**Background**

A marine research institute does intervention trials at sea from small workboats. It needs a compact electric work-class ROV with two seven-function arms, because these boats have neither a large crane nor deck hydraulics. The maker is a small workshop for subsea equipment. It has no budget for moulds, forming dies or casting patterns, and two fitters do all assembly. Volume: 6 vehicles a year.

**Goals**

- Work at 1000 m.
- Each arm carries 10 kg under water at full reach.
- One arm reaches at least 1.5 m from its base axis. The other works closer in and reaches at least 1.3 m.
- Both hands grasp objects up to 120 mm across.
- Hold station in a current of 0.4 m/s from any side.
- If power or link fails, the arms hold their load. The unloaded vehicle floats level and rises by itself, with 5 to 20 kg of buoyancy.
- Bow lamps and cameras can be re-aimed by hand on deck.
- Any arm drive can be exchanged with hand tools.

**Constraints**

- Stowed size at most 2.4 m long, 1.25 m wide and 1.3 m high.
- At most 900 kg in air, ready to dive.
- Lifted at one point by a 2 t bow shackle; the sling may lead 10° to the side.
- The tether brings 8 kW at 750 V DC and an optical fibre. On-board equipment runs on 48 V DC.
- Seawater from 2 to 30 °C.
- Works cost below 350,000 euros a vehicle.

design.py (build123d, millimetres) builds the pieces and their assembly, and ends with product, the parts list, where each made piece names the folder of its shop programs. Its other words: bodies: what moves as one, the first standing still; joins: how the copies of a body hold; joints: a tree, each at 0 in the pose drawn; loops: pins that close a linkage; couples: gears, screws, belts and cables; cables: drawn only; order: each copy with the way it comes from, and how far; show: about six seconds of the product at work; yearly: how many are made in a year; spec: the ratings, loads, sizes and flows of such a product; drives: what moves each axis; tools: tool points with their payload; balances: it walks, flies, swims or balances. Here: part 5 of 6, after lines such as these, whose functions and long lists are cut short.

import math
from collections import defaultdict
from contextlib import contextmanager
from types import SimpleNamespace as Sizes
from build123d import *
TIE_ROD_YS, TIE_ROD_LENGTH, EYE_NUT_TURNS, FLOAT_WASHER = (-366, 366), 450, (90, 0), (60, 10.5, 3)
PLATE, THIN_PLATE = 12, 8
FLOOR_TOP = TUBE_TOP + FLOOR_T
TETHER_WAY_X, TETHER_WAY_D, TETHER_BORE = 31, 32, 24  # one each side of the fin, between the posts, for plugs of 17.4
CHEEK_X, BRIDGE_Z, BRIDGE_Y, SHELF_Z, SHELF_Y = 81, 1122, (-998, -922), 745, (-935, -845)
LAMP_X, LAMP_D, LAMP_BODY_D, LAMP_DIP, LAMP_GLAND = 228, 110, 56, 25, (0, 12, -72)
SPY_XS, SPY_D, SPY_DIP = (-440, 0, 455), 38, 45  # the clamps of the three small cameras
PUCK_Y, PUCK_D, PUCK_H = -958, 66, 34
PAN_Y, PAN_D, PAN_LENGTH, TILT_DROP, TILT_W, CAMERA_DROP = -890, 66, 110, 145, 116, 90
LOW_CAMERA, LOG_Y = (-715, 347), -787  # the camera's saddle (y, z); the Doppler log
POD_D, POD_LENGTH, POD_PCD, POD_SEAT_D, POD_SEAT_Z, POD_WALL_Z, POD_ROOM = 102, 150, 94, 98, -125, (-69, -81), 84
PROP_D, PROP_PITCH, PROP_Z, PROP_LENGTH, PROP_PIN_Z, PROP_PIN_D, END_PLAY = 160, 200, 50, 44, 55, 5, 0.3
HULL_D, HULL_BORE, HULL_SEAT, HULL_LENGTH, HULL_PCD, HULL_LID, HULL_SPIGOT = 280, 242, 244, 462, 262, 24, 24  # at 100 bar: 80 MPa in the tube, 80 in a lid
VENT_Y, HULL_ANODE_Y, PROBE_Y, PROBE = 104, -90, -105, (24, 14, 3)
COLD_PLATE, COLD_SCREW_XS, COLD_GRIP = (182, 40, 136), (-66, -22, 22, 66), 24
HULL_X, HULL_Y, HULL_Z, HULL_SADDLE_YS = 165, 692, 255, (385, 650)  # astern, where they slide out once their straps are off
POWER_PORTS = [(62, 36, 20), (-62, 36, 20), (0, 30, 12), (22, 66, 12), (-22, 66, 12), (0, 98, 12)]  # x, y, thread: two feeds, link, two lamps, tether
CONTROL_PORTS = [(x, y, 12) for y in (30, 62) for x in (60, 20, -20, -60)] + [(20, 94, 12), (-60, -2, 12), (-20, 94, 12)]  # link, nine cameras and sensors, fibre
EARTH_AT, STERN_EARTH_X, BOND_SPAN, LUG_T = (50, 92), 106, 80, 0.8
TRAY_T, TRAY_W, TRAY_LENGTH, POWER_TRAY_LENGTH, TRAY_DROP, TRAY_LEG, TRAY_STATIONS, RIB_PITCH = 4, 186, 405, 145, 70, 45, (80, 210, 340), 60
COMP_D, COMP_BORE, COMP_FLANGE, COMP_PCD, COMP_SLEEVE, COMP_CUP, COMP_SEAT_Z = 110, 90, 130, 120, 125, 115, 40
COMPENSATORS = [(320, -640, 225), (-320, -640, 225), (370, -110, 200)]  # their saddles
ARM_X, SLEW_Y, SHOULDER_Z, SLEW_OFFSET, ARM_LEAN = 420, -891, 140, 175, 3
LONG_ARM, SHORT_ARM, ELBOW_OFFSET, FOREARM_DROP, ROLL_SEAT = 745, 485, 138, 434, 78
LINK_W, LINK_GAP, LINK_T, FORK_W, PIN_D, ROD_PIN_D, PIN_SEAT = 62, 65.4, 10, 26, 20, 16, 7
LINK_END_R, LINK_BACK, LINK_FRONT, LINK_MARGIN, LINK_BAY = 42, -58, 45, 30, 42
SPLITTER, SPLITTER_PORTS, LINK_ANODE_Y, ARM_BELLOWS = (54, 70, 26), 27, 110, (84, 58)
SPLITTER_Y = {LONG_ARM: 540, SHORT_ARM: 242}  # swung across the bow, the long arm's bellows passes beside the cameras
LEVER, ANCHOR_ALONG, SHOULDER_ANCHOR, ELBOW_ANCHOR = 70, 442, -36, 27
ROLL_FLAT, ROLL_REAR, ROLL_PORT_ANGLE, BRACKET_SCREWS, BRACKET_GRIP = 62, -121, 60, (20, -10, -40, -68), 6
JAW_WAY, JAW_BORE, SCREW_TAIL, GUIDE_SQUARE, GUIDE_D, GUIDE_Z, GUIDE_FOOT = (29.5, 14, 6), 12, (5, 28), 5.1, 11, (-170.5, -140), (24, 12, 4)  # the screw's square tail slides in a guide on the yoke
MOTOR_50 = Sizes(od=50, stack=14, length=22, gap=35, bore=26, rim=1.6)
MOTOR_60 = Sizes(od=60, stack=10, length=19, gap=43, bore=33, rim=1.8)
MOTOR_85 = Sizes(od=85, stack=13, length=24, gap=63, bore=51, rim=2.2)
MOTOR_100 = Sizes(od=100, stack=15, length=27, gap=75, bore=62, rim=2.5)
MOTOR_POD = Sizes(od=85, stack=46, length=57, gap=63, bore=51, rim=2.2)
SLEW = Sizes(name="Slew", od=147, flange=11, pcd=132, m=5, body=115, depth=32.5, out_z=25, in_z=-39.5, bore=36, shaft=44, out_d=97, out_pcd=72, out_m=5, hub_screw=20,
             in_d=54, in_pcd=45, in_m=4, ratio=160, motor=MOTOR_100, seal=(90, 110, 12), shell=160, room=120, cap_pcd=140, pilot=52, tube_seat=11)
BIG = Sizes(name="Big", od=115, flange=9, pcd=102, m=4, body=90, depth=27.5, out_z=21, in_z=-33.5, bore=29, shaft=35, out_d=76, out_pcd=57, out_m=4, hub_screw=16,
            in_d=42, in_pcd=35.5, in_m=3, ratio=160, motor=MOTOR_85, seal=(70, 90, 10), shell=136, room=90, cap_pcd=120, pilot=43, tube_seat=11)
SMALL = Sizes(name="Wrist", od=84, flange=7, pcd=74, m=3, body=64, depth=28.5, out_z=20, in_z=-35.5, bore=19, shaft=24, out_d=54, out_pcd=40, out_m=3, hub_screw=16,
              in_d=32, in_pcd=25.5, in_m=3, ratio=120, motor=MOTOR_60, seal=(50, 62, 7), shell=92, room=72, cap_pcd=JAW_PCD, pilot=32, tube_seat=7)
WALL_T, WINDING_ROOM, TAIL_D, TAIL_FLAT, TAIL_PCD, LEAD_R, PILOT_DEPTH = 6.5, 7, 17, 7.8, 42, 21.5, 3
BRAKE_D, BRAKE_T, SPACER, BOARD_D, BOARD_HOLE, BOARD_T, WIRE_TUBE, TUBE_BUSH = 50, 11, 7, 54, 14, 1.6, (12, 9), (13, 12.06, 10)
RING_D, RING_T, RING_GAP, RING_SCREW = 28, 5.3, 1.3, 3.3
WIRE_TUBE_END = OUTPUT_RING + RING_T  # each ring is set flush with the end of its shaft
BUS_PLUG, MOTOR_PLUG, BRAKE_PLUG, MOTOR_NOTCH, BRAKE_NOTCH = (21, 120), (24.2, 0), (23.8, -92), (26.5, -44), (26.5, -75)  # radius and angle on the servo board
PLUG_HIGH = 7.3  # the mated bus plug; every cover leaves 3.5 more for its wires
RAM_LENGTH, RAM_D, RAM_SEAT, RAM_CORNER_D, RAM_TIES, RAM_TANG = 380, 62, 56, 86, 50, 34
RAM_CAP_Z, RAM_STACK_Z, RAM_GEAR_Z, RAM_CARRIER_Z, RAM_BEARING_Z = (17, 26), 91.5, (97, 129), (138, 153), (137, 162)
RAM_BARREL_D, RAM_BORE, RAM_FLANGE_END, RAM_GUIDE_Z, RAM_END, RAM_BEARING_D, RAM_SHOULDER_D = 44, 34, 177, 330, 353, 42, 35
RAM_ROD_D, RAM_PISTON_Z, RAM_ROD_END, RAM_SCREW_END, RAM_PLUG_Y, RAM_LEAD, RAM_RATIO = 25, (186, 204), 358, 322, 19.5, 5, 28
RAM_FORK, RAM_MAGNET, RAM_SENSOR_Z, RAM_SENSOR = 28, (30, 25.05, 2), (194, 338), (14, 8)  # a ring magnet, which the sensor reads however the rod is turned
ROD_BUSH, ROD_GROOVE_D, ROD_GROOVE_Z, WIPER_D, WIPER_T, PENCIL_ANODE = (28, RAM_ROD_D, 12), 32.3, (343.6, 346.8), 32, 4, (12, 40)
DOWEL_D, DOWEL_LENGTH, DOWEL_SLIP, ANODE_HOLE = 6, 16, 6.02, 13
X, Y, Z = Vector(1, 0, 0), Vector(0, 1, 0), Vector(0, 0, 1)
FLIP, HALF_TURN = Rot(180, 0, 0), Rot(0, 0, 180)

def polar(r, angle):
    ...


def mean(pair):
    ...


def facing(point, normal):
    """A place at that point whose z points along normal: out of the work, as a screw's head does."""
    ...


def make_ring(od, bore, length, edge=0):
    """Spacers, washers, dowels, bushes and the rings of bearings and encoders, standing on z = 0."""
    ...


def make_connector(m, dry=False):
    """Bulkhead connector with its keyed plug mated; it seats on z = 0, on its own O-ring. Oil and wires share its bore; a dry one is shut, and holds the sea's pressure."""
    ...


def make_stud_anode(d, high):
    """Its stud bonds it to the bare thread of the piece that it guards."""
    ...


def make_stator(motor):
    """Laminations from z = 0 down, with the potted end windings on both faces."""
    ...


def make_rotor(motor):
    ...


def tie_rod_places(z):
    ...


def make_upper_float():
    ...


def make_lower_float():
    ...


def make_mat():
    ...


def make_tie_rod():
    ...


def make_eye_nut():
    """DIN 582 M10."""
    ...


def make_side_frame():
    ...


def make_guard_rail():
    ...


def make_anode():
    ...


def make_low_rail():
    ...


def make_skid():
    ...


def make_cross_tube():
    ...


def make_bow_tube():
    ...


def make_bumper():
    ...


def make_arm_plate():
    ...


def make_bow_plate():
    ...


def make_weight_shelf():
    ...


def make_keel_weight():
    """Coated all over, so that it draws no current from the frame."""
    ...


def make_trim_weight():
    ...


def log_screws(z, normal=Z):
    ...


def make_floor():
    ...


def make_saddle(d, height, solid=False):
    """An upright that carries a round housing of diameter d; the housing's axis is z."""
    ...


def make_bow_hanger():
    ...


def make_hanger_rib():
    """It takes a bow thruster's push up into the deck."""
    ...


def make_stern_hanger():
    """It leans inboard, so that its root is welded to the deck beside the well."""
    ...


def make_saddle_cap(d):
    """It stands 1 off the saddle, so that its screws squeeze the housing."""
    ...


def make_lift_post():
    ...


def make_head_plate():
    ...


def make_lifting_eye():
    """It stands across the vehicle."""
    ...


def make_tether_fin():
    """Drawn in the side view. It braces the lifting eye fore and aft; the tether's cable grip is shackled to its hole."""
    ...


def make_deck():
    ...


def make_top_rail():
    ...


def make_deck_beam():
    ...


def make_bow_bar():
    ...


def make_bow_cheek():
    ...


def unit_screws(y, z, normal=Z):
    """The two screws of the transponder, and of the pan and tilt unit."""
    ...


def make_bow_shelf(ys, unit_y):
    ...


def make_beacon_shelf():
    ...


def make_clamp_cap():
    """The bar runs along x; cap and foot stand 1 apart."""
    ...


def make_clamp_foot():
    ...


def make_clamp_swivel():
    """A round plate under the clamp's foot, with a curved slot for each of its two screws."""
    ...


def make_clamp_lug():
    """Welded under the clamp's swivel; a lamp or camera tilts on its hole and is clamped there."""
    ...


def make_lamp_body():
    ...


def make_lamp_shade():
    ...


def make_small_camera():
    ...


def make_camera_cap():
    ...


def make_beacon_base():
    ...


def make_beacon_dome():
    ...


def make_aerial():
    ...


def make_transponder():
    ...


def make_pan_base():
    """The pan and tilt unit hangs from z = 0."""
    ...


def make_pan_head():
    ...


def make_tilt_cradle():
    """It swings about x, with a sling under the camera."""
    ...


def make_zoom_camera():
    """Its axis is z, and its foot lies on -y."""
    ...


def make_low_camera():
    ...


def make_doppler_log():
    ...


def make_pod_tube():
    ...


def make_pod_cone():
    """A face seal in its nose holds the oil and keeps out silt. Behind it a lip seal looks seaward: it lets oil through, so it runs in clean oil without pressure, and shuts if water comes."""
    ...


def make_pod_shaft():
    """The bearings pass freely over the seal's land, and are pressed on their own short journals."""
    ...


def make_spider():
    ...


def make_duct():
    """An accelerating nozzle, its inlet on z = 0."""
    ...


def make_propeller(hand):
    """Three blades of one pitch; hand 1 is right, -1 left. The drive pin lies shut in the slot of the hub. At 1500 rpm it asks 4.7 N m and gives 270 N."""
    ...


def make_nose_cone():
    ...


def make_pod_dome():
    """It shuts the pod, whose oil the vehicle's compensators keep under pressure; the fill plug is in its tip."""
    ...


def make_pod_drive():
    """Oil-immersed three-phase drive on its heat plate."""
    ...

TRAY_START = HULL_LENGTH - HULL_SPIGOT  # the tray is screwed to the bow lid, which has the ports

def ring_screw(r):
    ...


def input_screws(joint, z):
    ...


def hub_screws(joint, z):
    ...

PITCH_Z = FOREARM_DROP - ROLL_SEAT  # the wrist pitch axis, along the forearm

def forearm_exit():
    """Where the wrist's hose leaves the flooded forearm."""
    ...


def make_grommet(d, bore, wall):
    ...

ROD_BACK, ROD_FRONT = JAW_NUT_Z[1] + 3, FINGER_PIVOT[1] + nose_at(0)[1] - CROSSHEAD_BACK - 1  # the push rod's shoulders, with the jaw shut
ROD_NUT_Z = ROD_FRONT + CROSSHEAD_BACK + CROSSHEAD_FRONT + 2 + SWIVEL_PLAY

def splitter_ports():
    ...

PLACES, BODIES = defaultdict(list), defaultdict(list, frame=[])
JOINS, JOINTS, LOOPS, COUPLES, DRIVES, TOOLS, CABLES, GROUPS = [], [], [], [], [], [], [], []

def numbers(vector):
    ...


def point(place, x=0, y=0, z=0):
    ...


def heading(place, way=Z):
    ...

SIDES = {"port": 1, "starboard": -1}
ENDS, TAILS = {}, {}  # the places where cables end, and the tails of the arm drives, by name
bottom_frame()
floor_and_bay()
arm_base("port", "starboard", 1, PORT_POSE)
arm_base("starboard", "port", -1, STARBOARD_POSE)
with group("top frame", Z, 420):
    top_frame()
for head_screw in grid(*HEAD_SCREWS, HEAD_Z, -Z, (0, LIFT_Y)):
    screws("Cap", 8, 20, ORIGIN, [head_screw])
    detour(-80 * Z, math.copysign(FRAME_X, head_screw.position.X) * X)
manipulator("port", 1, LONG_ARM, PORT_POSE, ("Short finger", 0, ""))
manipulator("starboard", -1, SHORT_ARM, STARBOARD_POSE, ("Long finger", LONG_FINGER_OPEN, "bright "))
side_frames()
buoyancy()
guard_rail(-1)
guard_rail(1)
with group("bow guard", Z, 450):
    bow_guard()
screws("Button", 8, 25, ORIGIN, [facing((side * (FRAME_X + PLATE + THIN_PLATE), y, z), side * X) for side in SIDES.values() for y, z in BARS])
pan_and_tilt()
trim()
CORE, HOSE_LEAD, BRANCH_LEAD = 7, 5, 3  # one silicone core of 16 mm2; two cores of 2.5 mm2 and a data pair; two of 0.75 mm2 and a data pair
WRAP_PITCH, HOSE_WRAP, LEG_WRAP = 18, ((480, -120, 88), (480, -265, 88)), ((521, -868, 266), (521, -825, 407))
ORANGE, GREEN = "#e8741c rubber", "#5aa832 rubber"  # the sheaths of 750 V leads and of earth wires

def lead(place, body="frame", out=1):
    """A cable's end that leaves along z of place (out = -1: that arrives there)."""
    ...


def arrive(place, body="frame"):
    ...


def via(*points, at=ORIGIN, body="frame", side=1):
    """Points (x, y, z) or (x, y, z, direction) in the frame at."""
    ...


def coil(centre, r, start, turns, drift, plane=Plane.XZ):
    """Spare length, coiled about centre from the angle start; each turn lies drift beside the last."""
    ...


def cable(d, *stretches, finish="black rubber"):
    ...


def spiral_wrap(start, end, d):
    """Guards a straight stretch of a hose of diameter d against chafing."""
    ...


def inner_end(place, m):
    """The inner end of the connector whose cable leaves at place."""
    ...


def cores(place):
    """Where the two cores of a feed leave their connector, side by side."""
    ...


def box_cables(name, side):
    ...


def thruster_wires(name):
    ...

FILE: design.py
def hull_wires(name, ports, high):
    """Each connector to the first unit on the tray, whose plug is that high."""
    first, lid = ENDS[name, TRAY_STATIONS[0]] * Pos(0, -50, high), HULL_LID + HULL_SPIGOT
    for (x, y, m), port_end in zip(ports, ENDS[name]):
        tether = port_end is ENDS["power hull"][-1]  # its earth core runs beside it
        start, socket = inner_end(port_end, m) * Pos(-1.3 * tether, 0, 0), first * Pos(-0.7 * x - (y - 62) / 8, 0, 0)
        for a, b in zip(cores(start), cores(socket)) if m == 20 else [(start, socket)]:
            cable(CORE if m == 20 else 5 if tether else 4, lead(a), via((0, 0, lid - m + 6, Z), at=a), via((0, 26, 30), (0, 0, 0, -Z), at=b), finish=ORANGE if tether else "black rubber")
    on_lid, on_tube = ENDS[f"{name} bond"]  # across the anodised joint; these two lugs are painted over once they are tight
    cable(3.5, lead(on_lid), [("frame", (on_lid.position + on_tube.position) / 2 + 6 * Z, None)], arrive(on_tube), finish=GREEN)


def probe_lead(name, socket):
    """From the leak probe on the bottom of the bow lid, up past the tray."""
    z = TRAY_START - 5
    cable(2, via((-PROBE[0] / 2, PROBE_Y, z + 3.5), (-65, -90, z), (-95.5, -70, z), (-103, -35, z), (-92, 25, z - 25), (-70, 60, z - 75), at=ENDS[f"{name} tube"]), via((0, 20, 55), at=socket), arrive(socket))


def power_hull_wires():
    name, lid = "power hull", HULL_LID + HULL_SPIGOT
    hull_wires(name, POWER_PORTS, 80)
    probe_lead(name, ENDS[name, TRAY_STATIONS[0]] * Pos(57, -50, 80))
    start = inner_end(ENDS[name][-1], 12) * Pos(2.6, 0, 0)
    cable(2.5, lead(start), via((0, 0, lid - 8, Z), at=start), via((0, 0, 14), at=ENDS["earth"]), arrive(ENDS["earth"]))  # the tether's earth, to the hull's own stud
    # Each converter has its own 750 V lead and its own two cores back to its contactor, with a turn of slack by which either lid comes out to be unplugged
    plugs, block = HULL_SPIGOT + COLD_PLATE[2] / 2 + 57, TRAY_START - TRAY_STATIONS[0] - 57
    for side in (1, -1):
        for k, (d, finish) in enumerate([(CORE, "black rubber"), (CORE, "black rubber"), (5, ORANGE)]):
            turn = [(*polar(side * (94 - 14 * k), 90 + 75 * n), plugs + 16 + 20 * n) for n in range(1, 5)]
            cable(d, via((side * (16 * k - 16), side * 87, plugs, Z), *turn, (side * (50 - 16 * k), 9, block, Z), at=ENDS[f"{name} tube"]), finish=finish)
    # The earth goes on to the cold plate, with more slack than the live leads, and from there to the stern lid
    inside = lambda *points: via(*points, at=ENDS[f"{name} tube"])
    turn = [(*polar(110, 40 - 60 * n), block - 20 - 16 * n) for n in range(6)]
    cable(3.5, lead(ENDS["earth"]), inside((24, 104, TRAY_START - 22), (*polar(110, 60), block + 50), *turn, (0, 60, plugs + 22)), arrive(ENDS["plate earth"]), finish=GREEN)
    cable(3.5, lead(ENDS["plate earth"]), inside((-20, 28, plugs + 16), (-90, 26, plugs + 16), (-STERN_EARTH_X, 20, plugs - 20), (-STERN_EARTH_X, 18, HULL_SPIGOT + 25)), arrive(ENDS["stern earth"]), finish=GREEN)


def control_hull_wires():
    name, lid = "control hull", HULL_LID + HULL_SPIGOT
    first, second, third = (ENDS[name, y] * Pos(0, -50, high) for y, high in zip(TRAY_STATIONS, (50, 58, 17)))
    hull_wires(name, CONTROL_PORTS, 50)
    probe_lead(name, third * Pos(22, 0, 0))
    for start, end in ((first * Pos(55, 0, 0), second * Pos(18, 0, 0)), (second * Pos(-18, 0, 0), third * Pos(-18, 0, 0))):
        crest = (start.position + end.position) / 2 + (26 + abs(start.position.Z - end.position.Z) / 2) * Z
        cable(6, lead(start), [("frame", crest, None)], arrive(end))
    socket, link = third * Pos(16, 0, 0), inner_end(ENDS[name][0], 12)  # the interface board's buses and coil lead, to the link with the power hull
    cable(4, lead(socket), via((0, 35, 78), (-40, 260, 92), at=socket), via((0, 0, lid - 6, -Z), at=link), arrive(link))


def bow_cables():
    power, control = ENDS["power hull"], ENDS["control hull"]
    cable(10, lead(power[2]), via((135, 85, 255), (20, 62, 235), (-80, 90, 260)), arrive(control[0]))
    cable(8, lead(ENDS["compensator 3"]), via((352, 50, 160), (270, 70, 130), (0, 45, 120), (-280, 80, 150), (-340, 180, 260), (-350, 270, 275)), arrive(ENDS["starboard lid"]))

    def down_to(end):
        return via((end.position.X, 50, end.position.Z + 45)) + arrive(end)

    def trunk(x, k, end):
        """Under the deck from the bow to a hull, as the k-th of its bundle."""
        lane = math.copysign(76 + 9 * k, x)
        across = [(lane, -90, 560)] if lane * end.position.X > 0 else [(0.3 * lane, -130, 590), (-lane, -60, 520)]
        return via((x, -850, 690), (0.8 * x, -820, 625), (math.copysign(100 + 9 * k, x), -700, 612), (lane, -520, 612), (lane, -260, 615), *across) + down_to(end)

    cable(8, lead(ENDS["lamp 1"]), via((255, -852, 1036)), coil((300, -850, 1088), 44, -90, 1.5, 9), via((258, -868, 1075), (284, -847, 1005), (298, -848, 940), (305, -850, 800)), trunk(300, 3, power[3]))
    cable(8, lead(ENDS["lamp 2"]), via((-222, -850, 1044)), coil((-194, -850, 1111), 44, -90, 1.5, 9), via((-238, -868, 1100), (-236, -847, 1005), (-208, -848, 930), (-205, -850, 800)), trunk(-200, 4, power[4]))
    cable(6, lead(ENDS["camera 3"]), coil((490, -858, 1075), 40, 135, -1.5, -7), via((470, -848, 1000), (400, -850, 920), (345, -848, 800)), trunk(330, 2, control[4]))
    cable(6, lead(ENDS["camera 1"]), via((-460, -862, 1052), (-450, -846, 1010), (-440, -850, 900), (-400, -848, 780), (-380, -850, 690), (-355, -800, 600), (-335, -700, 465), (-402, -652, 315), (-395, -430, 245), (-335, -250, 245), (-268, -60, 295)), arrive(control[7]))
    cable(6, lead(ENDS["camera 2"]), via((-35, -862, 1048), (-52, -848, 1000), (-85, -890, 930), (-112, -865, 850)), trunk(-115, 1, control[5]))
    cable(6, lead(Pos(0, PUCK_Y, BRIDGE_Z + THIN_PLATE) * FLIP), via((15, -945, 1090), (50, -900, 1000), (85, -890, 930), (112, -865, 850)), trunk(115, 1, control[8]))
    cable(8, lead(Pos(0, PAN_Y, SHELF_Z - THIN_PLATE)), via((-25, -895, 782), (-85, -895, 790), (-128, -868, 760)), trunk(-132, 2, control[6]))
    cable(8, lead(ENDS["zoom camera"], "camera cradle"), via((-40, -750, 470), (-150, -775, 440), (-300, -735, 440), (-385, -680, 325), (-410, -430, 232), (-345, -250, 232), (-275, -70, 265)), arrive(control[3]))
    cable(8, lead(ENDS["low camera"]), via((-30, -560, 345), (-70, -300, 300), (-135, -20, 285)), arrive(control[1]))
    cable(8, lead(Pos(0, LOG_Y, FLOOR_TOP + 190)), via((-40, LOG_Y + 5, 282), (-95, -740, 280), (-90, -560, 300), (-100, -300, 285), (-172, -20, 280)), arrive(control[2]))


def bay_hoses():
    """Fill hoses on the bow compensators, spare leads, sleeves on the front legs. The plugs that shut their free ends, and their ties, are left out"""
    for k in (1, 2, 3):  # the level sensor's lead goes through the oil line to a junction box
        cable(2, via((0, -4, COMP_CUP - 16, -Z), (0, -16, COMP_CUP - 28), at=ENDS[f"compensator {k} axis"]), arrive(inner_end(ENDS[f"compensator {k}"], 12)))
    for k in (1, 2):
        cable(12, lead(ENDS[f"compensator {k} valve"]), via((0, 66, 192), (0, 100, 150), (0, 76, COMP_SEAT_Z), (0, 72, -40), (0, 72, 5 - COMP_SLEEVE), at=ENDS[f"compensator {k} axis"]), finish="#ffd400 plastic")
    for x, drop in ((-330, 590), (-295, 565), (-262, 580)):
        cable(14, via((x + 20, -800, 672), (x + 6, -835, 645), (x, -850, drop)))
    for side in SIDES.values():
        cable(22, via((518, -812, 450), (518, -795, 505), side=side), finish="#d42a1e plastic")
        cable(8, via((519, -905, 96), *LEG_WRAP, (522, -812, 450), (522, -795, 505), (505, -755, 620), side=side))
    spiral_wrap(*LEG_WRAP, 8)
    spiral_wrap(*HOSE_WRAP, 12)


def drive_wires(name):
    """Motor and brake leads, round the rim of the servo board to their sockets on its open side; gives the board's bus plug and what follows it."""
    tail = TAILS[name]
    at, body, board = tail.wall, tail.body, -BRAKE_T - SPACER
    plugs, rim = board - BOARD_T - PLUG_HIGH, BOARD_D / 2 - 1.5
    windings = [(tail.motor.od / 2 - 7, 0, 9.4)] if tail.motor.od <= MOTOR_60.od else [(tail.motor.gap / 2 + 1.5, 0, 9.4), (LEAD_R + 0.5, 0, 8.6)]

    def round_rim(notch, socket):
        return [(*polar(rim, notch[1]), board - 1, -Z), (*polar(rim - 1, notch[1]), plugs + 2), (*polar(rim - 3, mean((notch[1], socket[1]))), plugs - 2.2), (*polar(*socket), plugs)]

    cable(2.5, via(*windings, (LEAD_R - 1.5, 0, 3), (LEAD_R, 0, -10.5), (*polar(LEAD_R + 2, MOTOR_NOTCH[1] / 2), -BRAKE_T - 3), *round_rim(MOTOR_NOTCH, MOTOR_PLUG), at=at, body=body))
    cable(1.5, via((*polar(rim - 1.5, BRAKE_NOTCH[1]), -BRAKE_T), *round_rim(BRAKE_NOTCH, BRAKE_PLUG), at=at, body=body))
    return lambda *points: via((*polar(*BUS_PLUG), plugs), *points, at=at, body=body)


def spare_turn(r, z, *angles):
    """Slack in a bus lead, by which its cover comes off far enough to be unplugged."""
    return [(*polar(r, angle), z) for angle in angles]


def arm_cables(arm, length):
    turret, link, elbow, fore, wrist = (f"{arm} {part}" for part in ("turret", "upper arm", "elbow", "forearm", "wrist"))
    on = lambda body, frame, *points: via(*points, at=ENDS[frame], body=body)
    slew, roll, pitch, hand, jaw = (drive_wires(f"{arm} {name}") for name in ("slew", "forearm roll", "wrist pitch", "wrist roll", "jaw"))
    # The arm's lead runs whole through slew and roll; their boards hang on thin taps
    for name, tap, fixed, moving, bend in (("slew", slew, "frame", turret, [(0, 35, -22), (0, 16, -35)]), ("roll", roll, elbow, fore, [(*polar(18, ROLL_PORT_ANGLE), -42)])):
        inlet, wall = inner_end(ENDS[f"{arm} {name}"], 12), TAILS[f"{arm} {'forearm roll' if name == 'roll' else name}"].wall
        cable(HOSE_LEAD, lead(inlet, fixed), via((0, 0, 11, Z), at=inlet, body=fixed), via(*bend, (0, 0, 4 - WIRE_TUBE_END, Z), (0, 0, 40, Z), at=wall, body=fixed), arrive(inner_end(ENDS[f"{arm} {name} hub"], 12), moving))
        cable(BRANCH_LEAD, tap((-6, 28, -30)), via((0, 0, 11, -Z), at=inlet, body=fixed), arrive(inlet, fixed))
    cable(BRANCH_LEAD, pitch((5, 24, -28), (28, 14, -24), (33, 2, -11), (44, 0, -3.5, X)), arrive(inner_end(ENDS[f"{arm} pitch"], 12), fore))
    # The wrist's connector has two leads, with one plug for each board
    inlet, way = inner_end(ENDS[wrist], 12), JAW_WAY[0]
    cable(BRANCH_LEAD, jaw(*spare_turn(15, -25, 170, 235, 300, 5), (6, 22, -24)), arrive(inlet, wrist))
    cable(BRANCH_LEAD, lead(inlet, wrist), via((9, 27, -26), (24, 15, -27), (way + 0.5, 3, -20), (way, 0, -8, Z), (way, 0, 38, Z), *spare_turn(30, 47.5, -25, -70, -115, -160, -205), at=TAILS[f"{arm} jaw"].wall, body=wrist), hand())

    mid, back, out = SPLITTER_Y[length], LINK_BACK + 9, LINK_GAP / 2 + LINK_T + SPLITTER[2] / 2
    foot, to_elbow, to_shoulder, head = ENDS[f"{arm} splitter"]
    for a, b, d in ((foot, to_shoulder, BRANCH_LEAD), (foot, head, HOSE_LEAD), (head, to_elbow, BRANCH_LEAD)):
        a, b = inner_end(a, 12), inner_end(b, 12)
        cable(d, lead(a, link), [(link, (a.position + b.position) / 2 - 2 * heading(ENDS[link]), None)], arrive(b, link))

    def round_shoulder(z):
        """A hose crosses the shoulder on its axis, so that it needs the same length all through the swing."""
        return on(turret, turret, (-124, 202, z - 12), (-92, 110, z + 6), (-55, 20, z + 6), (0, 0, z + 4)) + on(link, link, (22, 55, z + 4))

    cable(10, lead(ENDS[f"{arm} slew hub"], turret), on(turret, turret, (-166, 198, 14)), round_shoulder(out + 12), on(link, link, (back + 5, mid - 125, out + 10)), arrive(foot, link))
    rear = length - ANCHOR_ALONG
    loop = [(back - 16, mid + 102, 28), (back - 14, mid + 70, 0)] if length == LONG_ARM else [(back - 24, ANCHOR_ALONG + 45, out + 2), (back - 30, ANCHOR_ALONG + 76, 26)]
    for name, start, points in (("shoulder", to_shoulder, loop),
                                ("elbow", to_elbow, [(-8, rear - 18 - 26 * (length == LONG_ARM), out + 1), (42, rear - 66, out + 1), (62, rear - 58, 22)])):
        barrel, ram_lead = f"{arm} {name} barrel", drive_wires(f"{arm} {name}")
        cable(BRANCH_LEAD, ram_lead(*spare_turn(14, -26, 175, 240, 305, 10), (5, 16, -25)), arrive(inner_end(ENDS[f"{arm} {name}"], 12), barrel))
        cable(10, lead(start, link), on(link, link, *points), arrive(ENDS[f"{arm} {name}"], barrel))
        # The stroke sensor hangs on the cylinder's 48 V and RS485: its lead is moulded into the hose's plug
        cable(2.5, on(barrel, barrel, (26, 7, RAM_SENSOR_Z[0] + 3), (19, 24, RAM_SENSOR_Z[0]), (11, 33, RAM_FLANGE_END), (10, 33, RAM_CARRIER_Z[1]), (10, 31.5, 90), (10, 33, RAM_CAP_Z[1]), (6, 33, 10), (0, RAM_PLUG_Y + 8, -4)))
    cable(10, lead(head, link), on(link, link, (back + 10, length - 90, out + 4), (-34, length + 42, out), (-20, length + 72, -10), (8, length + 52, -112), (42, length + 30, -128)), arrive(ENDS[f"{arm} roll"], elbow))
    # Two hoses are moulded into the plug on the roll hub: to the pitch joint, and out through the grommet to the wrist
    service_loop = [(*polar(28, 90 * k), 122 + 12 * k) for k in range(8)]  # it lets the pitch joint stand 150 out of the forearm to be plugged
    cable(6, lead(ENDS[f"{arm} roll hub"], fore), on(fore, fore, *service_loop), arrive(ENDS[f"{arm} pitch"], fore))
    hole = ENDS[fore] * forearm_exit()
    if arm == "port":
        slack = on(fore, fore, (-84, -12, 160), (-52, -72, 260), (0, -90, PITCH_Z)) + on(wrist, f"{arm} hand", (-72, 58, -205), (-28, 112, -168))
    else:
        slack = on(fore, fore, (-82, 0, 170), (-72, 0, 330), (-78, 0, 425)) + on(wrist, f"{arm} hand", (0, 106, -191))
    cable(6, lead(ENDS[f"{arm} roll hub"], fore), on(fore, fore, (-16, 0, 120)), lead(hole * Pos(0, 0, -9), fore), lead(hole * Pos(0, 0, 3), fore), slack, arrive(ENDS[wrist], wrist))
    beside = -LINK_GAP / 2 - LINK_T - 4
    cable(7, on(link, link, (-40, 90, beside), (-48, 200, beside), (-72, 250, beside), (-45, 280, beside)), finish="white plastic")  # a spare hose for a tool, tied to the plate; its ties and plugs are left out
    if arm == "port":
        return
    # The wrist camera has a video cable of its own, slack along the arm and over the axes of shoulder and slew, to the control hull
    cable(5, lead(ENDS["wrist camera"], wrist), on(wrist, f"{arm} hand", (100, -8, -278), (80, -90, -303)), on(fore, fore, (-5, 72, 215), (45, 60, 130)),
          on(elbow, f"{arm} roll housing", (-5, 76, -10), (-55, 54, -25), (-78, 0, -32), (-54, -58, -55), (0, -84, -90)),
          on(link, link, (40, length + 5, out + 26), (20, length - 90, out + 16), (26, mid - 60, out + 20)), round_shoulder(out + 22)[::-1],
          on(turret, turret, (-SLEW_OFFSET, 245, 0)), via((-440, -770, 340), (-428, -650, 280), (-420, -430, 215), (-355, -250, 216), (-280, -70, 235)), arrive(ENDS["control hull"][9]))


for side_name, side_sign in SIDES.items():
    box_cables(side_name, side_sign)
    arm_cables(side_name, LONG_ARM if side_sign > 0 else SHORT_ARM)
THRUSTERS = [j["name"] for j in JOINTS if j["name"].endswith(("thruster", "lifter"))]
for thruster_name in THRUSTERS:
    thruster_wires(thruster_name)
power_hull_wires()
control_hull_wires()
bow_cables()
bay_hoses()


# ======== Pieces

ALU, STEEL, TITANIUM, BRONZE, ACETAL = "aluminium 6061-T6", "stainless steel 316", "titanium grade 2", "phosphor bronze", "acetal (POM)"
FOAM = "foam"  # syntactic foam of 0.4 g/cm3 under a skin of glass cloth; common foam would crush and float too well
YELLOW, BLACK, PALE, ANODISED, GOLD, BRIGHT = "#ffcc00 paint", "#101418 paint", "#c9c5ba paint", "#171c22 anodised", "#b8923a anodised", "aluminium"
STAINLESS, DARK_STEEL, BLACK_PLASTIC, RUBBER = "stainless steel", "blackened steel", "black plastic", "black rubber"
COARSE = {3: 0.5, 4: 0.7, 5: 0.8, 6: 1, 8: 1.25, 10: 1.5, 16: 2}
# Screws are A4-80. They, the eye nuts, rod eyes, ball nuts, lock nuts and push rods go in with threadlocker, which no join names
SCREW_STANDARDS = {"Cap": "ISO4762", "Button": "ISO7380", "Sunk": "ISO10642", "Set": "ISO4026"}

POD_MOTOR = "frameless brushless motor kit 85 x 46, 48 V 21 A, 4.8 N m, potted for oil"
TORQUE_100, TORQUE_85, TORQUE_60, TORQUE_50 = (f"frameless brushless motor kit {m.od} x {m.stack}, 48 V, {torque} N m, potted for oil, lead with keyed plug"
                                               for m, torque in ((MOTOR_100, 2.4), (MOTOR_85, 1.4), (MOTOR_60, 0.5), (MOTOR_50, 0.42)))
SLEW_REDUCER, BIG_REDUCER, SMALL_REDUCER = (f"strain wave reducer, hollow unit {size}, {j.ratio} to 1, {torque} N m, bore {j.bore}, centring recess {j.pilot}" for j, size, torque in ((SLEW, 32, 137), (BIG, 25, 67), (SMALL, 17, 24)))
BRAKE, CYLINDER_BRAKE = (f"spring-applied wet multi-disc brake 50 x 11, D-bore 17, 48 V 5 W, holds {torque} N m immersed in oil, coil potted, lead with keyed plug" for torque in (1.2, 0.5))
GEARBOX, BALL_SCREW, JAW_SCREW = "planetary gearbox 52 mm, 28 to 1, 20 N m", "ball screw and nut 16 x 5, 204 long, 3.8 turns of balls, 24 kN static", "ball screw and nut 8 x 2, 83 long with square tail, 4.1 kN static"
THRUST_BEARING, NUT_BEARING = "axial angular contact ball bearing ZKLN1242, 12 x 42 x 25", "double-row angular contact ball bearing 3805, 25 x 37 x 10"
POD_BEARING = "deep groove ball bearing 6002 C4, 15 x 32 x 9"  # wide clearance: both rings are pressed, and the cold sea shrinks their seats
LAMP = "subsea LED lamp 48 V 80 W"  # cooled by the sea; in air it dims itself
SMALL_CAMERA, BEACON, PAN_TILT = "subsea mini camera 48 V 3 W", "flashing recovery beacon with its own cell", "subsea pan and tilt actuator 48 V 30 W, 10 N m"
FACE_SEAL = "mechanical face seal 14 x 28 x 29, carbon on silicon carbide, 316 spring, 6 bar, 3000 rpm"


def made(folder, material, finish, **more):
    return {"folder": folder, "material": material, "finish": finish, **more}


def bought(name, finish, grams=None, **more):
    return {"bought": name, "finish": finish, **({"grams": grams} if grams else {}), **more}


def tapped(places, m, depth, pitch=None):
    return [{"male": False, "d": m, "pitch": pitch or COARSE[m], "from": numbers(p.position), "to": numbers(point(p, z=-depth))} for p in places]


def stud(m, root, tip, pitch=None):
    return [{"male": True, "d": m, "pitch": pitch or COARSE[m], "from": [0, 0, root], "to": [0, 0, tip]}]


def port_stud(m):
    return stud(m, 0, -m, 1 if m == 8 else 1.5)


def sealing_screw(size):
    m, length = map(int, size[1:].split("x"))
    return bought(f"self-sealing socket cap screw {size}, A4, with a captive NBR seal under its head", STAINLESS, material=STEEL, threads=stud(m, 0, -length))


def encoder_ring_piece(bore):
    return bought(f"magnetic nonius encoder disc, 32 and 31 pole pairs, on a hub {RING_D} x {bore}", "#4a3b32 plastic", 14, threads=tapped([ring_screw(RING_D / 2)], 3, (RING_D - bore) / 2))


def boss_thread(d):
    return tapped([facing((d / 2 + 2, 0, 0), X)], 6, 11)


def output_threads(size):
    return tapped(hub_screws(size, size.out_z), size.out_m, 1.5 * size.out_m)


def input_threads(size):
    return tapped(input_screws(size, size.in_z), size.in_m, 1.5 * size.in_m)


PIECES = {
    # Float
    "Upper float": made("upper_float", FOAM, YELLOW),
    "Lower float": made("lower_float", FOAM, YELLOW),
    "Mat": made("mat", "rubber EPDM", "#45433c rubber"),
    "Tie rod": bought("ROD M10x450", STAINLESS),
    "Float washer": made("float_washer", STEEL, YELLOW),
    "Eye nut": bought("eye nut DIN 582 M10, stainless", STAINLESS, 90, threads=tapped([Pos(0, 0, 13)], 10, 13)),
    # Frames
    "Side frame": made("side_frame", ALU, BLACK),
    "Guard rail": made("guard_rail", ALU, BLACK),
    "Anode": bought("aluminium strip anode 616 x 20 x 12", "#e6e6e0 paint", 400, material="aluminium"),
    "Button anode": bought("zinc button anode 28 x 10 with M6 stud", "#b9bcbf paint", 45, threads=stud(6, 0, -8)),
    "Pencil anode": bought("zinc pencil anode 12 x 40 with M6 stud", "#b9bcbf paint", 33, threads=stud(6, 0, -8)),
    "Low rail": made("low_rail", ALU, PALE),
    "Cross tube": made("cross_tube", ALU, PALE),
    "Bow tube": made("bow_tube", ALU, PALE),
    "Arm plate": made("arm_plate", ALU, PALE),
    "Weight shelf": made("weight_shelf", ALU, PALE),
    "Trim weight": made("trim_weight", STEEL, PALE),
    "Keel weight": made("keel_weight", STEEL, BLACK),
    "Skid": made("skid", "HDPE", "white plastic"),
    "Bumper": made("bumper", "HDPE", BLACK_PLASTIC),
    "Bow plate": made("bow_plate", ALU, BLACK),
    "Floor": made("floor", ALU, BLACK),
    "Lift post": made("lift_post", ALU, BLACK),
    "Head plate": made("head_plate", ALU, BLACK),
    "Lifting eye": made("lifting_eye", ALU, BLACK),
    "Tether fin": made("tether_fin", ALU, BLACK),
    "Tether grommet": bought("open grommet 32 x 24, NBR", RUBBER, 7, material="rubber NBR"),
    "Top rail": made("top_rail", ALU, BLACK),
    "Deck beam": made("deck_beam", ALU, BLACK),
    "Deck": made("deck", ALU, BLACK, threads=tapped(tie_rod_places(PLATE / 2), 10, PLATE)),
    "Hull saddle": made("hull_saddle", ALU, BLACK),
    "Bow compensator saddle": made("bow_compensator_saddle", ALU, BLACK),
    "Side compensator saddle": made("side_compensator_saddle", ALU, BLACK),
    "Camera saddle": made("camera_saddle", ALU, BLACK),
    "Thruster hanger": made("thruster_hanger", ALU, BLACK),
    "Hanger rib": made("hanger_rib", ALU, BLACK),
    "Stern hanger": made("stern_hanger", ALU, BLACK),
    "Hull strap": made("hull_strap", ALU, BLACK),
    "Saddle cap": made("saddle_cap", ALU, BLACK),
    # Bow guard, lamps, cameras and sensors
    "Bow bar": made("bow_bar", ALU, BLACK),
    "Bow cheek": made("bow_cheek", ALU, BLACK),
    "Beacon shelf": made("beacon_shelf", ALU, BLACK),
    "Clamp cap": made("clamp_cap", ALU, BLACK),
    "Clamp foot": made("clamp_foot", ALU, BLACK),
    "Clamp swivel": made("clamp_swivel", ALU, BLACK),
    "Clamp lug": made("clamp_lug", ALU, BLACK),
    "Bridge": made("bridge", ALU, BLACK),
    "Camera shelf": made("camera_shelf", ALU, BLACK),
    "Lamp body": bought(LAMP, BLACK, 520, threads=boss_thread(LAMP_BODY_D)),
    "Lamp shade": bought(LAMP, "white paint", 330),
    "Lamp glass": bought(LAMP, "#bcd9e6 plastic", 80, material="glass"),
    "Small camera": bought(SMALL_CAMERA, BLACK, 230, threads=boss_thread(SPY_D)),
    "Small camera cap": bought(SMALL_CAMERA, "#2a8fe0 paint", 30, threads=tapped([Pos(0, 0, -66) * FLIP], 8, 9, 1)),
    "Red plug": bought("oil-filled subsea connector M8x1 with keyed plug, anodised aluminium, 4 poles, 10 A", "#d42a1e plastic", 9, threads=port_stud(8)),
    "Beacon base": bought(BEACON, BLACK, 260, threads=tapped([FLIP], 6, 12)),
    "Beacon dome": bought(BEACON, "#c9c2b0 plastic", 110, material="glass"),
    "Aerial": bought("pressure-proof whip aerial with its own beacon", BLACK, 40, threads=tapped([FLIP], 6, 12)),
    "Transponder": bought("acoustic transponder 48 V 5 W", BLACK, 240, threads=tapped(unit_screws(0, 0, -Z), 6, 12)),
    "Pan base": bought(PAN_TILT, BLACK, 1100, threads=tapped(unit_screws(0, 0), 6, 12)),
    "Pan head": bought(PAN_TILT, BLACK, 1300),
    "Tilt cradle": bought(PAN_TILT, BLACK, 450),
    "Zoom camera": bought("subsea zoom camera 48 V 8 W", BLACK, 1300, threads=tapped([facing((0, -45, side * 18), -Y) for side in (-1, 1)], 6, 12)),
    "Low camera": bought("subsea low-light camera 48 V 6 W", BLACK, 2600),
    "Doppler log": bought("Doppler velocity log with depth gauge 48 V 6 W", BLACK, 2700, threads=tapped([Pos(0, -LOG_Y, 0) * p for p in log_screws(0, -Z)], 6, 14)),
    # Thrusters
    "Thruster tube": made("thruster_tube", ALU, ANODISED),
    "Seal cone": made("seal_cone", ALU, ANODISED),
    "Thruster shaft": made("thruster_shaft", STEEL, STAINLESS),
    "Spider": made("spider", ALU, ANODISED),
    "Duct": made("duct", ACETAL, BLACK_PLASTIC),
    "Right propeller": made("right_propeller", "PA12", BLACK_PLASTIC),
    "Left propeller": made("left_propeller", "PA12", BLACK_PLASTIC),
    "Nose cone": made("nose_cone", ACETAL, BLACK_PLASTIC),
    "Thruster dome": made("thruster_dome", ACETAL, BLACK_PLASTIC),
    "Thruster drive": bought("pressure-tolerant brushless drive module 48 V 30 A, RS485", "#2d5a35 plastic", 110),
    "Thruster stator": bought(POD_MOTOR, "copper", 880),
    "Thruster rotor": bought(POD_MOTOR, DARK_STEEL, 355),
    "Drive pin": bought("ISO2338 5x30", STAINLESS),
    "Face seal seat": bought(FACE_SEAL, "grey ceramic", 10),
    "Face seal head": bought(FACE_SEAL, STAINLESS, 25),
    # Housings, boxes and compensators
    "Hull tube": made("hull_tube", STEEL, "#171c22 paint"),  # lying astern, the two steel tubes balance the arms; the lids are aluminium, to shed heat
    "Hull lid": made("hull_lid", ALU, ANODISED),
    "Power hull lid": made("power_hull_lid", ALU, ANODISED),
    "Control hull lid": made("control_hull_lid", ALU, ANODISED),
    "Earth lug": bought("toothed ring terminal M5, tinned, for one or two wires of 2.5 mm2", "copper", 1),
    "Tray": made("tray", "aluminium 5052-H32", "aluminium"),
    "Power tray": made("power_tray", "aluminium 5052-H32", "aluminium"),
    "Cold plate": made("cold_plate", ALU, "aluminium"),
    "Relief valve": bought("pressure relief valve with vacuum port M12x1.5, anodised aluminium, opens at 0.7 bar, holds 200 bar", ANODISED, 18, threads=port_stud(12)),
    "Leak probe": bought("water leak probe, two contacts", "green plastic", 2),
    "Tray rib": made("tray_rib", ALU, "aluminium"),
    "Power switch unit": bought("power switch unit: fuse and insulation monitor 750 V 20 A, two contactors 48 V 100 A, hotel fuses 58 V 5 A and 2 x 3 A", "grey plastic", 1400),
    "Converter": bought("isolated DC converter 750 V to 48 V 4 kW, cooled through its base", "aluminium", 2400),
    "Fibre multiplexer": bought("fibre multiplexer for video, Ethernet and RS485, 48 V 12 W", "#27406b paint", 600),
    "Vehicle computer": bought("fanless computer with attitude sensor, 48 V 25 W", ANODISED, 950),
    "Interface board": made("interface_board", "FR4", "green plastic"),
    "Junction box": made("junction_box", ALU, ANODISED),
    "Box gasket": made("box_gasket", "rubber NBR", RUBBER),
    "Box lid": made("box_lid", ALU, ANODISED),
    "Terminal block": bought("distribution terminal block 100 A, with a fuse in each branch", "grey plastic", 140),
    "Brake chopper": bought("shunt regulator 48 V, potted for oil, on at 54 V, with dump resistor 4.7 ohm", "aluminium", 130),
    "Bellows": bought("spring-loaded rubber bellows compensator 2 l, 0.4 bar", RUBBER, 2400, threads=port_stud(12) + tapped([Pos(0, 0, 204)], 12, 14, 1.5)),
    "Compensator sleeve": made("compensator_sleeve", ACETAL, "#23261c plastic"),
    "Compensator cup": made("compensator_cup", ALU, ANODISED),
    "Compensator piston": made("compensator_piston", ACETAL, BLACK_PLASTIC),
    "Clamp disc": made("clamp_disc", STEEL, STAINLESS),
    "Compensator spring": made("compensator_spring", "stainless steel 304", STAINLESS),
    "Compensator diaphragm": bought("rolling diaphragm, flange 105, bore 90, piston 78, height 70, NBR", RUBBER, 35, material="rubber NBR"),
    "Level sensor": bought("oil level sensor M12x1.5 with sprung plunger, stroke 100, 48 V 0.5 W, RS485", ANODISED, 120, threads=port_stud(12)),
    "Yellow band": bought("band clamp 110 x 12, coated", YELLOW, 35),
    "Brass band": bought("band clamp 110 x 12, bronze", "brass", 45),
    "Fill valve": bought("self-closing fill and bleed coupling M12x1.5, anodised aluminium", GOLD, 25, threads=port_stud(12)),
    "Fill cock": bought("angled ball valve M12x1.5 with hose spout, bronze", "brass", 210, threads=port_stud(12)),
    "Fill plug": bought("screw plug DIN 908 M8x1, A4, with a captive seal", STAINLESS, 5, threads=port_stud(8)),
    "Connector M12": bought("oil-filled subsea connector M12x1.5 with keyed plug, anodised aluminium, 6 poles, 30 A", GOLD, 25, threads=port_stud(12)),
    "Connector M20": bought("subsea connector M20x1.5 with keyed plug, anodised aluminium, 2 poles of 100 A and 4 for signals", GOLD, 110, threads=port_stud(20)),
    "Hull connector M12": bought("pressure-proof bulkhead connector M12x1.5 with keyed plug, 8 poles, 10 A, 200 bar", STAINLESS, 50, threads=port_stud(12)),
    "Hull connector M20": bought("pressure-proof bulkhead connector M20x1.5 with keyed plug, 2 poles of 100 A and 4 for signals, 200 bar", STAINLESS, 220, threads=port_stud(20)),
    "Tether socket": bought("tether power inlet socket M12x1.5, 1000 V 15 A with earth, 200 bar", STAINLESS, 50, threads=port_stud(12)),
    "Fibre socket": bought("tether fibre socket M12x1.5, 200 bar", STAINLESS, 50, threads=port_stud(12)),
    # Rotary joints of the arms
    "Slew housing": made("slew_housing", ALU, ANODISED),
    "Slew foot": made("slew_foot", ALU, ANODISED),
    "Slew hub": made("slew_hub", ALU, ANODISED),
    "Roll housing": made("roll_housing", ALU, ANODISED),
    "Roll cap": made("roll_cap", ALU, ANODISED),
    "Roll hub": made("roll_hub", ALU, ANODISED),
    "Forearm": made("forearm", ALU, ANODISED),
    "Pitch housing": made("pitch_housing", ALU, ANODISED),
    "Pitch cap": made("pitch_cap", ALU, ANODISED),
    "Pitch hub": made("pitch_hub", ALU, ANODISED),
    "Yoke": made("yoke", ALU, ANODISED),
    "Wrist housing": made("wrist_housing", ALU, ANODISED),
    "Jaw housing": made("jaw_housing", ALU, ANODISED),
    "Palm": made("palm", ALU, ANODISED),
    "Bright wrist housing": made("wrist_housing", ALU, BRIGHT),
    "Bright jaw housing": made("jaw_housing", ALU, BRIGHT),
    "Bright wrist seal ring": made("wrist_seal_ring", ALU, BRIGHT),
    "Driven wrist plate": made("driven_wrist_plate", ALU, ANODISED),
    "Idle wrist plate": made("idle_wrist_plate", ALU, ANODISED),
    "Slew seal ring": made("slew_seal_ring", ALU, ANODISED),
    "Roll seal ring": made("roll_seal_ring", ALU, ANODISED),
    "Pitch seal ring": made("pitch_seal_ring", ALU, ANODISED),
    "Wrist seal ring": made("wrist_seal_ring", ALU, ANODISED),
    "Slew rotor shaft": made("slew_rotor_shaft", STEEL, STAINLESS),
    "Slew wire tube": made("slew_wire_tube", STEEL, STAINLESS),
    "Slew reducer case": bought(SLEW_REDUCER, DARK_STEEL, 3060),
    "Slew reducer output": bought(SLEW_REDUCER, "steel", 900, threads=output_threads(SLEW)),
    "Slew reducer input": bought(SLEW_REDUCER, "steel", 400, threads=input_threads(SLEW)),
    "Big rotor shaft": made("big_rotor_shaft", STEEL, STAINLESS),
    "Big wire tube": made("big_wire_tube", STEEL, STAINLESS),
    "Big reducer case": bought(BIG_REDUCER, DARK_STEEL, 1428),
    "Big reducer output": bought(BIG_REDUCER, "steel", 420, threads=output_threads(BIG)),
    "Big reducer input": bought(BIG_REDUCER, "steel", 200, threads=input_threads(BIG)),
    "Wrist rotor shaft": made("wrist_rotor_shaft", STEEL, STAINLESS),
    "Wrist wire tube": made("wrist_wire_tube", STEEL, STAINLESS),
    "Wrist reducer case": bought(SMALL_REDUCER, DARK_STEEL, 680),
    "Wrist reducer output": bought(SMALL_REDUCER, "steel", 200, threads=output_threads(SMALL)),
    "Wrist reducer input": bought(SMALL_REDUCER, "steel", 120, threads=input_threads(SMALL)),
    "Stator 100x15": bought(TORQUE_100, "copper", 505),
    "Rotor 100x15": bought(TORQUE_100, DARK_STEEL, 177),
    "Stator 85x13": bought(TORQUE_85, "copper", 336),
    "Rotor 85x13": bought(TORQUE_85, DARK_STEEL, 120),
    "Stator 60x10": bought(TORQUE_60, "copper", 140),
    "Rotor 60x10": bought(TORQUE_60, DARK_STEEL, 54),
    "Stator 50x14": bought(TORQUE_50, "copper", 114),
    "Rotor 50x14": bought(TORQUE_50, DARK_STEEL, 49),
    "Brake body": bought(BRAKE, DARK_STEEL, 105),
    "Brake disc": bought(BRAKE, "steel", 18),
    "Cylinder brake body": bought(CYLINDER_BRAKE, DARK_STEEL, 105),
    "Cylinder brake disc": bought(CYLINDER_BRAKE, "steel", 18),
    "Motor encoder ring": encoder_ring_piece(TAIL_D),
    "Output encoder ring": encoder_ring_piece(WIRE_TUBE[0]),
    "Wire tube bush": bought("plastic plain bush 12 x 13 x 10", "grey plastic", 0.3),
    "Servo board": made("servo_board", "FR4", "green plastic"),
    "Spacer M3x7": bought("aluminium round spacer M3 x 7, plain, outside 6", "aluminium", 0.3),
    # Jaws
    "Jaw bearing cover": made("jaw_bearing_cover", ALU, "aluminium"),
    "Jaw shaft": made("jaw_shaft", STEEL, STAINLESS),
    "Push rod": made("push_rod", STEEL, STAINLESS, threads=stud(6, ROD_NUT_Z, ROD_NUT_Z + 11) + tapped([Pos(0, 0, ROD_BACK) * FLIP], 5, 10)),
    "Crosshead": made("crosshead", STEEL, STAINLESS),
    "Screw guide": made("screw_guide", BRONZE, "bronze"),
    "Cross pin": bought("ISO2338 2x8", STAINLESS),
    "Flange nut M6": bought("flange nut M6 to DIN 6923, A4, plain face", STAINLESS, 3, threads=tapped([Pos(0, 0, 6)], 6, 6)),
    "Lock nut M6": bought("ISO4035 M6", STAINLESS),
    "Short finger": made("short_finger", TITANIUM, ANODISED),
    "Long finger": made("long_finger", TITANIUM, "#4d4a48 anodised"),
    "Finger bush": bought("wrapped composite bush 10 x 12 x 20", "bronze", 5),
    "Camera band": made("camera_band", ALU, BRIGHT),
    "Jaw ball nut": bought(JAW_SCREW, "steel", 30),
    "Jaw ball screw": bought(JAW_SCREW, "steel", 20, threads=stud(5, ROD_BACK, ROD_BACK + 8)),
    "Finger pin": bought("ISO2338 10x60", STAINLESS),
    "Wrist camera": bought("subsea wrist camera with lamp, 48 V 10 W", BLACK, 650),
    # Upper arms and their cylinders
    "Turret": made("turret", ALU, ANODISED),
    "Elbow bracket": made("elbow_bracket", ALU, ANODISED),
    "Long left link plate": made("long_left_link_plate", ALU, ANODISED),
    "Long right link plate": made("long_right_link_plate", ALU, ANODISED),
    "Short left link plate": made("short_left_link_plate", ALU, ANODISED),
    "Short right link plate": made("short_right_link_plate", ALU, ANODISED),
    "Pivot pin": made("pivot_pin", STEEL, STAINLESS),
    "Link block": made("link_block", ALU, ANODISED),
    "Dowel": bought(f"ISO2338 {DOWEL_D}x{DOWEL_LENGTH}", STAINLESS),
    "Anchor pin": made("pivot_pin", STEEL, STAINLESS),
    "Rod pin": bought("ISO2338 16x60", STAINLESS),
    "Hose splitter": bought("five-way block for oil-filled hoses M12x1.5, acetal", BLACK_PLASTIC, 110, material=ACETAL, threads=tapped(splitter_ports() + [Pos(0, 0, SPLITTER[2])], 12, 13, 1.5)),
    "Arm bellows": bought("spring-loaded bellows compensator 0.2 l, 0.4 bar, in an acetal case", BLACK_PLASTIC, 220, threads=port_stud(12)),
    "Stroke sensor": bought("absolute magnetic stroke sensor 130 mm, potted, 48 V 1 W, RS485", BLACK_PLASTIC, 60),
    "Sensor clamp": bought("band clamp 44 x 9 for a cylinder sensor, coated", BLACK, 10),
    "Piston magnet": bought("ring magnet 30 x 25 x 2, N42, magnetised along its axis", "steel", 3),
    "Grommet": bought("split grommet 20 x 6, NBR", RUBBER, 4, material="rubber NBR"),
    "Cylinder cap": made("cylinder_cap", ALU, ANODISED),
    "Cylinder housing": made("cylinder_housing", ALU, ANODISED),
    "Cylinder shaft": made("cylinder_shaft", STEEL, STAINLESS),
    "Bearing carrier": made("bearing_carrier", ALU, ANODISED),
    "Bearing retainer": made("bearing_retainer", STEEL, STAINLESS),
    "Cylinder barrel": made("cylinder_barrel", ALU, ANODISED),
    "Cylinder rod": made("cylinder_rod", STEEL, STAINLESS, threads=tapped([Pos(0, 0, RAM_ROD_END)], 16, 22) + tapped([Pos(0, 0, RAM_PISTON_Z[0]) * FLIP], 24, 12, 1.5)),
    "Rod eye": bought("plain rod end M16 male, lined bore 16, head 36", STAINLESS, 160, threads=stud(16, RAM_ROD_END - RAM_LENGTH, RAM_ROD_END - RAM_LENGTH - 18)),
    "Gearbox case": bought(GEARBOX, DARK_STEEL, 290),
    "Gearbox output": bought(GEARBOX, "steel", 70),
    "Gearbox input": bought(GEARBOX, "steel", 12),
    "Ball screw": bought(BALL_SCREW, "steel", 285, threads=stud(12, RAM_BEARING_Z[0], RAM_BEARING_Z[0] - 7, 1)),
    "Ball nut": bought(BALL_SCREW, "steel", 105, threads=stud(24, RAM_PISTON_Z[0], RAM_PISTON_Z[0] + 10, 1.5)),
    "Thrust bearing outer ring": bought(THRUST_BEARING, "steel", 150),
    "Thrust bearing inner ring": bought(THRUST_BEARING, "steel", 50),

    "Lock nut M12x1": bought("ISO4035 M12x1", "steel"),
    "Rod bush": bought("wrapped composite bush 25 x 28 x 12", "bronze", 11),
    "Rod seal": bought("double-acting hydraulic rod seal 25 x 32.3 x 3.2, polyurethane, 250 bar", "#1f6fb2 rubber", 1, material="TPU"),
    "Rod wiper": bought("rod wiper 25 x 32 x 4, polyurethane, press-in", "#1f6fb2 rubber", 2, material="TPU"),
    # Bearings, bushes and seals
    "Bearing 6002 outer ring": bought(POD_BEARING, "steel", 20),
    "Bearing 6002 inner ring": bought(POD_BEARING, "steel", 10),
    "Bearing 6803 outer ring": bought("BEARING 6803", "steel"),
    "Bearing 6803 inner ring": bought("BEARING 6803", "steel"),
    "Bearing 3805 outer ring": bought(NUT_BEARING, "steel", 22),
    "Bearing 3805 inner ring": bought(NUT_BEARING, "steel", 12),
    "Bush 20x23x16.5": bought("flanged composite bush 20 x 23 x 16.5, flange 30", "bronze", 16),
    "Bush 20x23x9.5": bought("flanged composite bush 20 x 23 x 9.5, flange 30", "bronze", 11),
    "Bush 6x8x8": bought("flanged composite bush 6 x 8 x 8, flange 12", "bronze", 2),
    "Shaft seal 14x24x7": bought("rotary shaft seal 14 x 24 x 7, type A, nbr", RUBBER, 5, material="rubber NBR"),
    "Shaft seal 50x62x7": bought("rotary shaft seal 50 x 62 x 7, type A, nbr", RUBBER, 14, material="rubber NBR"),
    "Shaft seal 70x90x10": bought("rotary shaft seal 70 x 90 x 10, type A, nbr", RUBBER, 42, material="rubber NBR"),
    "Shaft seal 90x110x12": bought("rotary shaft seal 90 x 110 x 12, type A, nbr", RUBBER, 62, material="rubber NBR"),
    # Standard parts
    **{name: bought(f"{SCREW_STANDARDS[name.split()[0]]} {name.split()[-1]}", STAINLESS) for name in PLACES if name.split()[0] in SCREW_STANDARDS and " screw M" in name},
    **{name: sealing_screw(name.split()[-1]) for name in PLACES if name.startswith("Sealing screw")},
    **{name: bought(f"ORING {name.split()[-1]}", RUBBER, material="rubber NBR") for name in PLACES if name.startswith("O-ring")},
    "O-ring 238x4": bought("ORING 235x4", RUBBER, material="rubber NBR"),  # drawn as it sits, stretched 1.3 % into its groove
}


def copies(name, piece):
    return [place * piece for place in PLACES[name]]


if __name__ == "__main__":
    assembly = Compound(children=[
        *copies("Upper float", make_upper_float()),  # Upper float
        *copies("Lower float", make_lower_float()),  # Lower float
        *copies("Mat", make_mat()),  # Mat
        *copies("Tie rod", make_tie_rod()),  # Tie rod
        *copies("Float washer", make_ring(*FLOAT_WASHER)),  # Float washer
        *copies("Eye nut", make_eye_nut()),  # Eye nut
        *copies("Side frame", make_side_frame()),  # Side frame
        *copies("Guard rail", make_guard_rail()),  # Guard rail
        *copies("Anode", make_anode()),  # Anode
        *copies("Button anode", make_stud_anode(28, 10)),  # Button anode
        *copies("Pencil anode", make_stud_anode(*PENCIL_ANODE)),  # Pencil anode
        *copies("Low rail", make_low_rail()),  # Low rail
        *copies("Cross tube", make_cross_tube()),  # Cross tube
        *copies("Bow tube", make_bow_tube()),  # Bow tube
        *copies("Arm plate", make_arm_plate()),  # Arm plate
        *copies("Weight shelf", make_weight_shelf()),  # Weight shelf
        *copies("Trim weight", make_trim_weight()),  # Trim weight
        *copies("Keel weight", make_keel_weight()),  # Keel weight
        *copies("Skid", make_skid()),  # Skid
        *copies("Bumper", make_bumper()),  # Bumper
        *copies("Bow plate", make_bow_plate()),  # Bow plate
        *copies("Floor", make_floor()),  # Floor
        *copies("Lift post", make_lift_post()),  # Lift post
        *copies("Head plate", make_head_plate()),  # Head plate
        *copies("Lifting eye", make_lifting_eye()),  # Lifting eye
        *copies("Tether fin", make_tether_fin()),  # Tether fin
        *copies("Tether grommet", make_grommet(TETHER_WAY_D, TETHER_BORE, PLATE)),  # Tether grommet
        *copies("Top rail", make_top_rail()),  # Top rail
        *copies("Deck beam", make_deck_beam()),  # Deck beam
        *copies("Deck", make_deck()),  # Deck
        *copies("Hull saddle", make_saddle(HULL_D, HULL_Z - FLOOR_TOP)),  # Hull saddle
        *copies("Bow compensator saddle", make_saddle(POD_SEAT_D, COMPENSATORS[0][2] - FLOOR_TOP)),  # Bow compensator saddle
        *copies("Side compensator saddle", make_saddle(POD_SEAT_D, COMPENSATORS[2][2] - FLOOR_TOP)),  # Side compensator saddle
        *copies("Camera saddle", make_saddle(POD_SEAT_D, LOW_CAMERA[1] - FLOOR_TOP)),  # Camera saddle
        *copies("Thruster hanger", make_bow_hanger()),  # Thruster hanger
        *copies("Hanger rib", make_hanger_rib()),  # Hanger rib
        *copies("Stern hanger", make_stern_hanger()),  # Stern hanger
        *copies("Hull strap", make_saddle_cap(HULL_D)),  # Hull strap
        *copies("Saddle cap", make_saddle_cap(POD_SEAT_D)),  # Saddle cap
        *copies("Bow bar", make_bow_bar()),  # Bow bar
        *copies("Bow cheek", make_bow_cheek()),  # Bow cheek
        *copies("Beacon shelf", make_beacon_shelf()),  # Beacon shelf
        *copies("Clamp cap", make_clamp_cap()),  # Clamp cap
        *copies("Clamp foot", make_clamp_foot()),  # Clamp foot
        *copies("Clamp swivel", make_clamp_swivel()),  # Clamp swivel
        *copies("Clamp lug", make_clamp_lug()),  # Clamp lug
        *copies("Bridge", make_bow_shelf(BRIDGE_Y, PUCK_Y)),  # Bridge
        *copies("Camera shelf", make_bow_shelf(SHELF_Y, PAN_Y)),  # Camera shelf
        *copies("Lamp body", make_lamp_body()),  # Lamp body
        *copies("Lamp shade", make_lamp_shade()),  # Lamp shade
        *copies("Lamp glass", make_ring(LAMP_D - 8, 0, 4)),  # Lamp glass
        *copies("Small camera", make_small_camera()),  # Small camera
        *copies("Small camera cap", make_camera_cap()),  # Small camera cap
        *copies("Red plug", make_connector(8)),  # Red plug
        *copies("Beacon base", make_beacon_base()),  # Beacon base
        *copies("Beacon dome", make_beacon_dome()),  # Beacon dome
        *copies("Aerial", make_aerial()),  # Aerial
        *copies("Transponder", make_transponder()),  # Transponder
        *copies("Pan base", make_pan_base()),  # Pan base
        *copies("Pan head", make_pan_head()),  # Pan head
        *copies("Tilt cradle", make_tilt_cradle()),  # Tilt cradle
        *copies("Zoom camera", make_zoom_camera()),  # Zoom camera
        *copies("Low camera", make_low_camera()),  # Low camera
        *copies("Doppler log", make_doppler_log()),  # Doppler log
        *copies("Thruster tube", make_pod_tube()),  # Thruster tube
        *copies("Seal cone", make_pod_cone()),  # Seal cone
        *copies("Thruster shaft", make_pod_shaft()),  # Thruster shaft
        *copies("Spider", make_spider()),  # Spider
        *copies("Duct", make_duct()),  # Duct
        *copies("Right propeller", make_propeller(1)),  # Right propeller
        *copies("Left propeller", make_propeller(-1)),  # Left propeller
        *copies("Nose cone", make_nose_cone()),  # Nose cone
        *copies("Thruster dome", make_pod_dome()),  # Thruster dome
        *copies("Thruster drive", make_pod_drive()),  # Thruster drive
        *copies("Thruster stator", make_stator(MOTOR_POD)),  # Thruster stator
        *copies("Thruster rotor", make_rotor(MOTOR_POD)),  # Thruster rotor
        *copies("Drive pin", make_ring(PROP_PIN_D, 0, 30, 0.5)),  # Drive pin
